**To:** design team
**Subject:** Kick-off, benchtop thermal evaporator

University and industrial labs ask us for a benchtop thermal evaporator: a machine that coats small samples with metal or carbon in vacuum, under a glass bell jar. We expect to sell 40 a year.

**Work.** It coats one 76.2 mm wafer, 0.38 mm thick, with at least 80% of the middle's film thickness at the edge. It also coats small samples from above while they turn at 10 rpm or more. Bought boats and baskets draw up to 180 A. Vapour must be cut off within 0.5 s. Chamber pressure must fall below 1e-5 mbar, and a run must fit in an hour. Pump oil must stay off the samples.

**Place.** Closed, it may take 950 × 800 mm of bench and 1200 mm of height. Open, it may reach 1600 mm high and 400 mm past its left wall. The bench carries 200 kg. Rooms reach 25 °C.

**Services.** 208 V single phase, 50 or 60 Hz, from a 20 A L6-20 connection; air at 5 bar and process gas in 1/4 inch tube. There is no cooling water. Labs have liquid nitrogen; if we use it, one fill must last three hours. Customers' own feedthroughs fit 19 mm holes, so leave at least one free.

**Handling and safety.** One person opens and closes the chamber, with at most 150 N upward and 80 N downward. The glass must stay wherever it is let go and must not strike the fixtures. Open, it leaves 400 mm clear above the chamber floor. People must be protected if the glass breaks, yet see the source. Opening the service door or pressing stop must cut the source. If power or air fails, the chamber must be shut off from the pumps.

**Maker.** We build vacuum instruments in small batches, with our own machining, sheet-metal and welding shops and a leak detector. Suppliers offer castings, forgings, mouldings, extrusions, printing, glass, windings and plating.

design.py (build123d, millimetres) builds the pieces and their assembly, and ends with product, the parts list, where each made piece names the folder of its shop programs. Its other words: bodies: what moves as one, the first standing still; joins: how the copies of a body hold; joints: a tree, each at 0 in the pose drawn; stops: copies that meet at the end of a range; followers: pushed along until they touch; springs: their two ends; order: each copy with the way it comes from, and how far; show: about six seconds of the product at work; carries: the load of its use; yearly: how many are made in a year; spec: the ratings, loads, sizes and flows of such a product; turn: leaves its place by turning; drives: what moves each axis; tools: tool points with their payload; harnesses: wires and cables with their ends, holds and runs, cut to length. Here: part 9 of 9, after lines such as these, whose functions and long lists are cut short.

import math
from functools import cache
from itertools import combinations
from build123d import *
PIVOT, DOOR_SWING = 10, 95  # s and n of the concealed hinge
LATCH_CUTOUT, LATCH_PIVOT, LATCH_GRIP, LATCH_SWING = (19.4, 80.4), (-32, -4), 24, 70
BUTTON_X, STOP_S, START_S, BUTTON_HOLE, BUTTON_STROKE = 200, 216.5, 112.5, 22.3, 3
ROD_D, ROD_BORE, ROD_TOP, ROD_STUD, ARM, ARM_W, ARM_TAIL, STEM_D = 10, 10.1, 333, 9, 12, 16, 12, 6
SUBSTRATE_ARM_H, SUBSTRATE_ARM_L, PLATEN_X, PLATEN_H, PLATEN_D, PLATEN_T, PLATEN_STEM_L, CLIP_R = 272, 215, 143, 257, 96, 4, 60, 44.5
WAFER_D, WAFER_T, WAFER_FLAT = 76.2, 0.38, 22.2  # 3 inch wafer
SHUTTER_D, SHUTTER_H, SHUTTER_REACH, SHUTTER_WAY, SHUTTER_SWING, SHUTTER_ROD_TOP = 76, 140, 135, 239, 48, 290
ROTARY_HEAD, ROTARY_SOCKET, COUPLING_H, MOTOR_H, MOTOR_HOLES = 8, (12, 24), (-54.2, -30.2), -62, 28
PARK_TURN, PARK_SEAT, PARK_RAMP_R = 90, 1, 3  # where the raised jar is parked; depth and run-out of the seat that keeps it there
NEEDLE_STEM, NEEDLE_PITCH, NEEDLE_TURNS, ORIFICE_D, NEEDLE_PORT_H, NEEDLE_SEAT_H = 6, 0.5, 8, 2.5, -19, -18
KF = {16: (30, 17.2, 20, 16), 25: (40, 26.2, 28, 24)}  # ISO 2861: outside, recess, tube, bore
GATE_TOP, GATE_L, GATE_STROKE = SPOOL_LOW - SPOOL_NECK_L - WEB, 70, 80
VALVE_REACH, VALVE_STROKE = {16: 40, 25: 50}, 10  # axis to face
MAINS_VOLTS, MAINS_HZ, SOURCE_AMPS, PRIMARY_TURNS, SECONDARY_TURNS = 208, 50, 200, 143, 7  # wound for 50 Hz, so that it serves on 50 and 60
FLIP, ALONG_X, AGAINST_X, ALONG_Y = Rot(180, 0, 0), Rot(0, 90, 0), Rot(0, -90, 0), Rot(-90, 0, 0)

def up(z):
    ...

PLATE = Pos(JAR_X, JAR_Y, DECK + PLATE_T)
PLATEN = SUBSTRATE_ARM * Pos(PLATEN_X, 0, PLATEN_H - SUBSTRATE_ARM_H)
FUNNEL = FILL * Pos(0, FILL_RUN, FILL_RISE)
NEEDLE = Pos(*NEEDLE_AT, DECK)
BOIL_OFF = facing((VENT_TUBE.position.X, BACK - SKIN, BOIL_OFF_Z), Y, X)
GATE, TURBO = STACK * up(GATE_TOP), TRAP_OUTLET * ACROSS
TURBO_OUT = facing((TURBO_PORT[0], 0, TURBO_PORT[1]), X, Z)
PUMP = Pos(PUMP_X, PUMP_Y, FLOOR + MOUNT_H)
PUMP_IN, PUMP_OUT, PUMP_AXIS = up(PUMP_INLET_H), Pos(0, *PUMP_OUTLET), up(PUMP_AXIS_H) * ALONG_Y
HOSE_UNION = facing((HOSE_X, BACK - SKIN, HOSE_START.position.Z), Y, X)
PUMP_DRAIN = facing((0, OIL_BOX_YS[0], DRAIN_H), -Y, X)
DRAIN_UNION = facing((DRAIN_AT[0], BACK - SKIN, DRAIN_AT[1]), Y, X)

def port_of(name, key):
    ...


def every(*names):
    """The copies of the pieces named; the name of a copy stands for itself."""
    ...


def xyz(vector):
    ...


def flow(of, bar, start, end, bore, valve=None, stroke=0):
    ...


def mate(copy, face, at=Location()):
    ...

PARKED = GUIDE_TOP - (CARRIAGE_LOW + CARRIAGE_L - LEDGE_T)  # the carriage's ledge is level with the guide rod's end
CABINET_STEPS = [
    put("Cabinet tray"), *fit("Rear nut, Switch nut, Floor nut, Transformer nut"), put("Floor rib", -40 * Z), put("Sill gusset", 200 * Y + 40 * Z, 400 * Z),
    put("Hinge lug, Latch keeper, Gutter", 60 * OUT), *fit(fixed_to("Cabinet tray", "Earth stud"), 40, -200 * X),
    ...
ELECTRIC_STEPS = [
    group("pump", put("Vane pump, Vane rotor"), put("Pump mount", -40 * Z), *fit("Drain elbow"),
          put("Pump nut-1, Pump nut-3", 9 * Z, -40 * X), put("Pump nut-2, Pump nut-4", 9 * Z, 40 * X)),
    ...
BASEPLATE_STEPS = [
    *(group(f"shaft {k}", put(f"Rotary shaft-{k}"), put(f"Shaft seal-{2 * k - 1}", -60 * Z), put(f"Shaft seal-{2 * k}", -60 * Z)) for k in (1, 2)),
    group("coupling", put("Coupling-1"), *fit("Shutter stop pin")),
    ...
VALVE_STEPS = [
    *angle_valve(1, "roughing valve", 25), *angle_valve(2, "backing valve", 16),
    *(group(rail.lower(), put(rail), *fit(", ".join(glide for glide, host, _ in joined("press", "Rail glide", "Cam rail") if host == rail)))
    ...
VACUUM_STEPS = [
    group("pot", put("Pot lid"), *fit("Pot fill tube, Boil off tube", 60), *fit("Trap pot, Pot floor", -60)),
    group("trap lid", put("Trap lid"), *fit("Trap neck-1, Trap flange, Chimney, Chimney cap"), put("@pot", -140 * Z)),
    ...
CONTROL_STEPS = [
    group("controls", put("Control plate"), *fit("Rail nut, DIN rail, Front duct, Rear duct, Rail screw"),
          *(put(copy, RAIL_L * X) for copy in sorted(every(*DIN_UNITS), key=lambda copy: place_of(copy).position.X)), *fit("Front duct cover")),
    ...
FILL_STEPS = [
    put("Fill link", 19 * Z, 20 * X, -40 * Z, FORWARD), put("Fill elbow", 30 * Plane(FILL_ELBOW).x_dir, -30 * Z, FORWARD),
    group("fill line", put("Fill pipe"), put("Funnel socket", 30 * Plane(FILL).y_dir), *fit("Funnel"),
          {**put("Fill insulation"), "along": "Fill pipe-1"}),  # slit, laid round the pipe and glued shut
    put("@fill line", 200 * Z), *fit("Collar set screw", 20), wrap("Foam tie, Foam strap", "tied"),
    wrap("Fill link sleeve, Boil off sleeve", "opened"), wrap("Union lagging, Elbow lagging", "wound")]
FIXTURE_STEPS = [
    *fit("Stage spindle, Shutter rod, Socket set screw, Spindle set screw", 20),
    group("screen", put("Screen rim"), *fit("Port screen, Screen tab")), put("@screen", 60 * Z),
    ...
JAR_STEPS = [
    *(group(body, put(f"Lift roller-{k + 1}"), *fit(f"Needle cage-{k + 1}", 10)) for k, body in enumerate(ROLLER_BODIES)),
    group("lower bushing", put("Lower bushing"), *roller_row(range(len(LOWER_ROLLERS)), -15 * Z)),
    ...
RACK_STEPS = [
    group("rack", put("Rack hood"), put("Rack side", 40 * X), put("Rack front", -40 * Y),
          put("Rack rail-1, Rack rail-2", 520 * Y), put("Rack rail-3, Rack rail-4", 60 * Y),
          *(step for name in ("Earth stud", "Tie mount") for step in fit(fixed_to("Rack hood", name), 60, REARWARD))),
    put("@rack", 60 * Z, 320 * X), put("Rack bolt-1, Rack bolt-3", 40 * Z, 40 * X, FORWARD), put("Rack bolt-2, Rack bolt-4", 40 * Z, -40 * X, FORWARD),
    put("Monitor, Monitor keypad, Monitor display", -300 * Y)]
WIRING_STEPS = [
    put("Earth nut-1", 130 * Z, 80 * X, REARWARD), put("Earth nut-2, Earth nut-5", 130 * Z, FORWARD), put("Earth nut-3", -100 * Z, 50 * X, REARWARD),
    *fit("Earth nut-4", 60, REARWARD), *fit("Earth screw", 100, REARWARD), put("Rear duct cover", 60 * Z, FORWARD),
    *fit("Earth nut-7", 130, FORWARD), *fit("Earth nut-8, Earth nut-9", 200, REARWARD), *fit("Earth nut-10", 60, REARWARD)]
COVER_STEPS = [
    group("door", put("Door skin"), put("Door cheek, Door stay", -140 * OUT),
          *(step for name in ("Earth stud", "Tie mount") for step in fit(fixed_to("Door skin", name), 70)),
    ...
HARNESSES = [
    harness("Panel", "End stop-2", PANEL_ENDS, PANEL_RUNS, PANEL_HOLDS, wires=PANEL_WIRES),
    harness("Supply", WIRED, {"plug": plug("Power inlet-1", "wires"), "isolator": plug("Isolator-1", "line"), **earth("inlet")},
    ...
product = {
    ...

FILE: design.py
    "tools": [{"on": "Platen-1", "at": xyz((PLATE * PLATEN).position), "payload_kg": 0.1},
              {"on": "Stage spindle-1", "at": xyz((PLATE * up(ROTARY_SOCKET[0] + PLATEN_STEM_L + PLATEN_T)).position), "payload_kg": 1}],
    "carries": [{"on": ["Platen-1"], "newtons": 1}, {"on": ["Stage spindle-1"], "newtons": 10}],

    # Supplies
    #   208 V, 20 A: power inlet > isolator > main breaker > Contactor-1 (held in by the safety relay) > source and pump breakers
    #   208 V, 6 A: control breaker, ahead of Contactor-1 > power supply and monitor
    #   24 V, 10 A: power supply > 6.3 A fuse for the turbo drive (0.75 mm2), 3.15 A fuse for all else (0.25 mm2 and up)
    #   10 V, 200 A: source breaker, 13 A > Contactor-2 (coil in series with the transformer's cut-out and the vacuum switch) > thyristor > transformer
    #   earth: inlet > a stud of its own on the cabinet; further studs bond the earth terminals, door, baseplate, rack case, the transformer's
    #     core and screen, and the 0 V of the 24 V circuit, and toothed washers the rear panel; the 10 V circuit floats behind the earthed screen
    #   air, 5 bar: Service union-1 > pressure switch, non-return valve and reservoir > pilot valves
    #   process gas: Service union-2 > hose > needle valve > stainless tube > gas valve, on the gas feedthrough
    # Safety relay
    #   inputs: two contacts of the stop (S11 to S22) and two of the door switch (S31 to S42); start resets it through the three contactors' mirror contacts
    #   outputs: 14 to Contactor-1; 24 to the controller's outputs, and so to Contactor-2, Contactor-3, the valves and the stage
    # Loads and inputs
    #   boat: secondary tabs > two 70 mm2 cables > Electrode-1 and Electrode-2 > posts > bars
    #   thyristor: controller's 0 to 10 V > signal board > 4 to 20 mA, twisted pair
    #   vane pump: pump breaker, 4 A > Contactor-3, 3 x 1.5 mm2
    #   turbo pump: turbo drive (24 V, start and at-speed, 4 x 0.75 mm2), then its own cable
    #   stage motor, vent valve, gas valve and the pilots of gate, roughing valve, backing valve and shutter: controller outputs
    #   both gauges, source current transducer and monitor (0 to 10 V, screened), the air pressure switch and the gate's position switches: controller inputs
    #   fan, thermal cut-out and vacuum switch: field terminals
    #   touchscreen, stop and start: door terminals, through a gland beside the hinge
    #   crystal: lead in the chamber > feedthrough > oscillator > coaxial cable through the deck grommet > monitor
    "harnesses": HARNESSES,
    "spec": {
        "grams": 145000,
        "size": [850, 700, 1072], "volts": MAINS_VOLTS, "watts": 2800, "mbar": 1.3e-6, "wafer": WAFER_D, "rpm": 20, "hot": {"Boat-1": 1800},
        # The atmosphere, which presses from outside
        "loads": [{"in": copy, "bar": 1} for copy in every("Bell jar", "Spool body", "Trap body", "Gate housing")],
        "vacuum": every("Bell jar", "Baseplate", "Spool flange", "Spool body", "Spool neck", "Roughing pipe", "KF25 stub", "KF16 stub", "Foreline block",
                        "Trap flange", "Trap neck", "Trap lid", "Trap body", "Trap floor", "Outlet flange",
                        "Gate housing", "Seat plate", "Roughing valve body", "Backing valve body", "KF25 valve stub", "KF16 valve stub"),
        "flows": [flow("air", 1, PLATE * up(ROD_TOP + 40), PUMP * PUMP_IN, 20, "roughing", VALVE_STROKE),
                  flow("air", 1, PLATE * up(ROD_TOP + 40), TURBO, 60, "gate", GATE_STROKE),
                  flow("air", 1, TURBO * TURBO_OUT, PUMP * PUMP_IN, 14, "backing", VALVE_STROKE),
                  flow("air", 0, PUMP * PUMP_OUT, HOSE_UNION * up(14), 9),
                  flow("mineral oil", 0, PUMP * PUMP_DRAIN * up(-4), DRAIN_UNION, 6),
                  flow("argon", 1, *(NEEDLE * port_of("Needle valve", way) * up(-6) for way in ("in", "out")), 1.5, "needle", 360 * NEEDLE_TURNS),
                  flow("liquid nitrogen", 0, FUNNEL * up(20), BOIL_OFF * up(14), 8)],
        "mates": [mate("Spool flange-1", "ISO-K100 flange"), mate("Spool neck-1", "ISO-F63 flange", FLIP), mate("Turbo pump-1", "ISO-K63 flange"),
                  mate("Trap flange-1", "ISO-K63 flange"), mate("Outlet flange-1", "ISO-F63 flange"),
                  *(mate(f"KF{size} {stub}-1", f"KF{size} flange") for size in KF for stub in ("stub", "valve stub")),
                  mate("Gate housing-1", "ISO-F63 flange"), mate("Seat plate-1", "ISO-F63 flange", up(-GATE_L) * FLIP),
                  mate("Platen-1", f"wafer pocket {WAFER_D}", FLIP), mate("Sensor head-1", "crystal seat", ALONG_Y * up(10))]},
    "order": [*CABINET_STEPS, *ELECTRIC_STEPS, *BASEPLATE_STEPS, *VALVE_STEPS, *VACUUM_STEPS, *CONTROL_STEPS, *FILL_STEPS, *FIXTURE_STEPS, *JAR_STEPS,
              *RACK_STEPS, *WIRING_STEPS, *COVER_STEPS],
    "show": [{"move": {"lift.slide": PARKED}, "seconds": 1},
             {"move": {"lift.turn": PARK_TURN, "shutter": SHUTTER_SWING}, "seconds": 0.8},
             {"move": {"lift.turn": 0}, "seconds": 0.6},
             {"move": {"lift.slide": 0}, "seconds": 0.8},
             {"move": {"start": BUTTON_STROKE, "roughing": VALVE_STROKE, "vane pump": 720, "fan": 720}, "seconds": 0.5},
             {"move": {"start": 0, "roughing": 0, "backing": VALVE_STROKE, "gate": GATE_STROKE, "turbo": 1440, "vane pump": 1440, "fan": 1440}, "seconds": 0.7},
             {"move": {"shutter": 0, "stage": 120, "turbo": 3600, "vane pump": 2520, "fan": 2520}, "seconds": 0.9, "steady": True},
             {"move": {"shutter": SHUTTER_SWING, "gate": 0, "backing": 0, "needle": 720, "stop": BUTTON_STROKE, "isolator": 90}, "seconds": 0.4},
             {"move": {"left latch": LATCH_SWING, "right latch": LATCH_SWING}, "seconds": 0.3},
             {"move": {"door": DOOR_SWING}, "seconds": 0.9}],
}
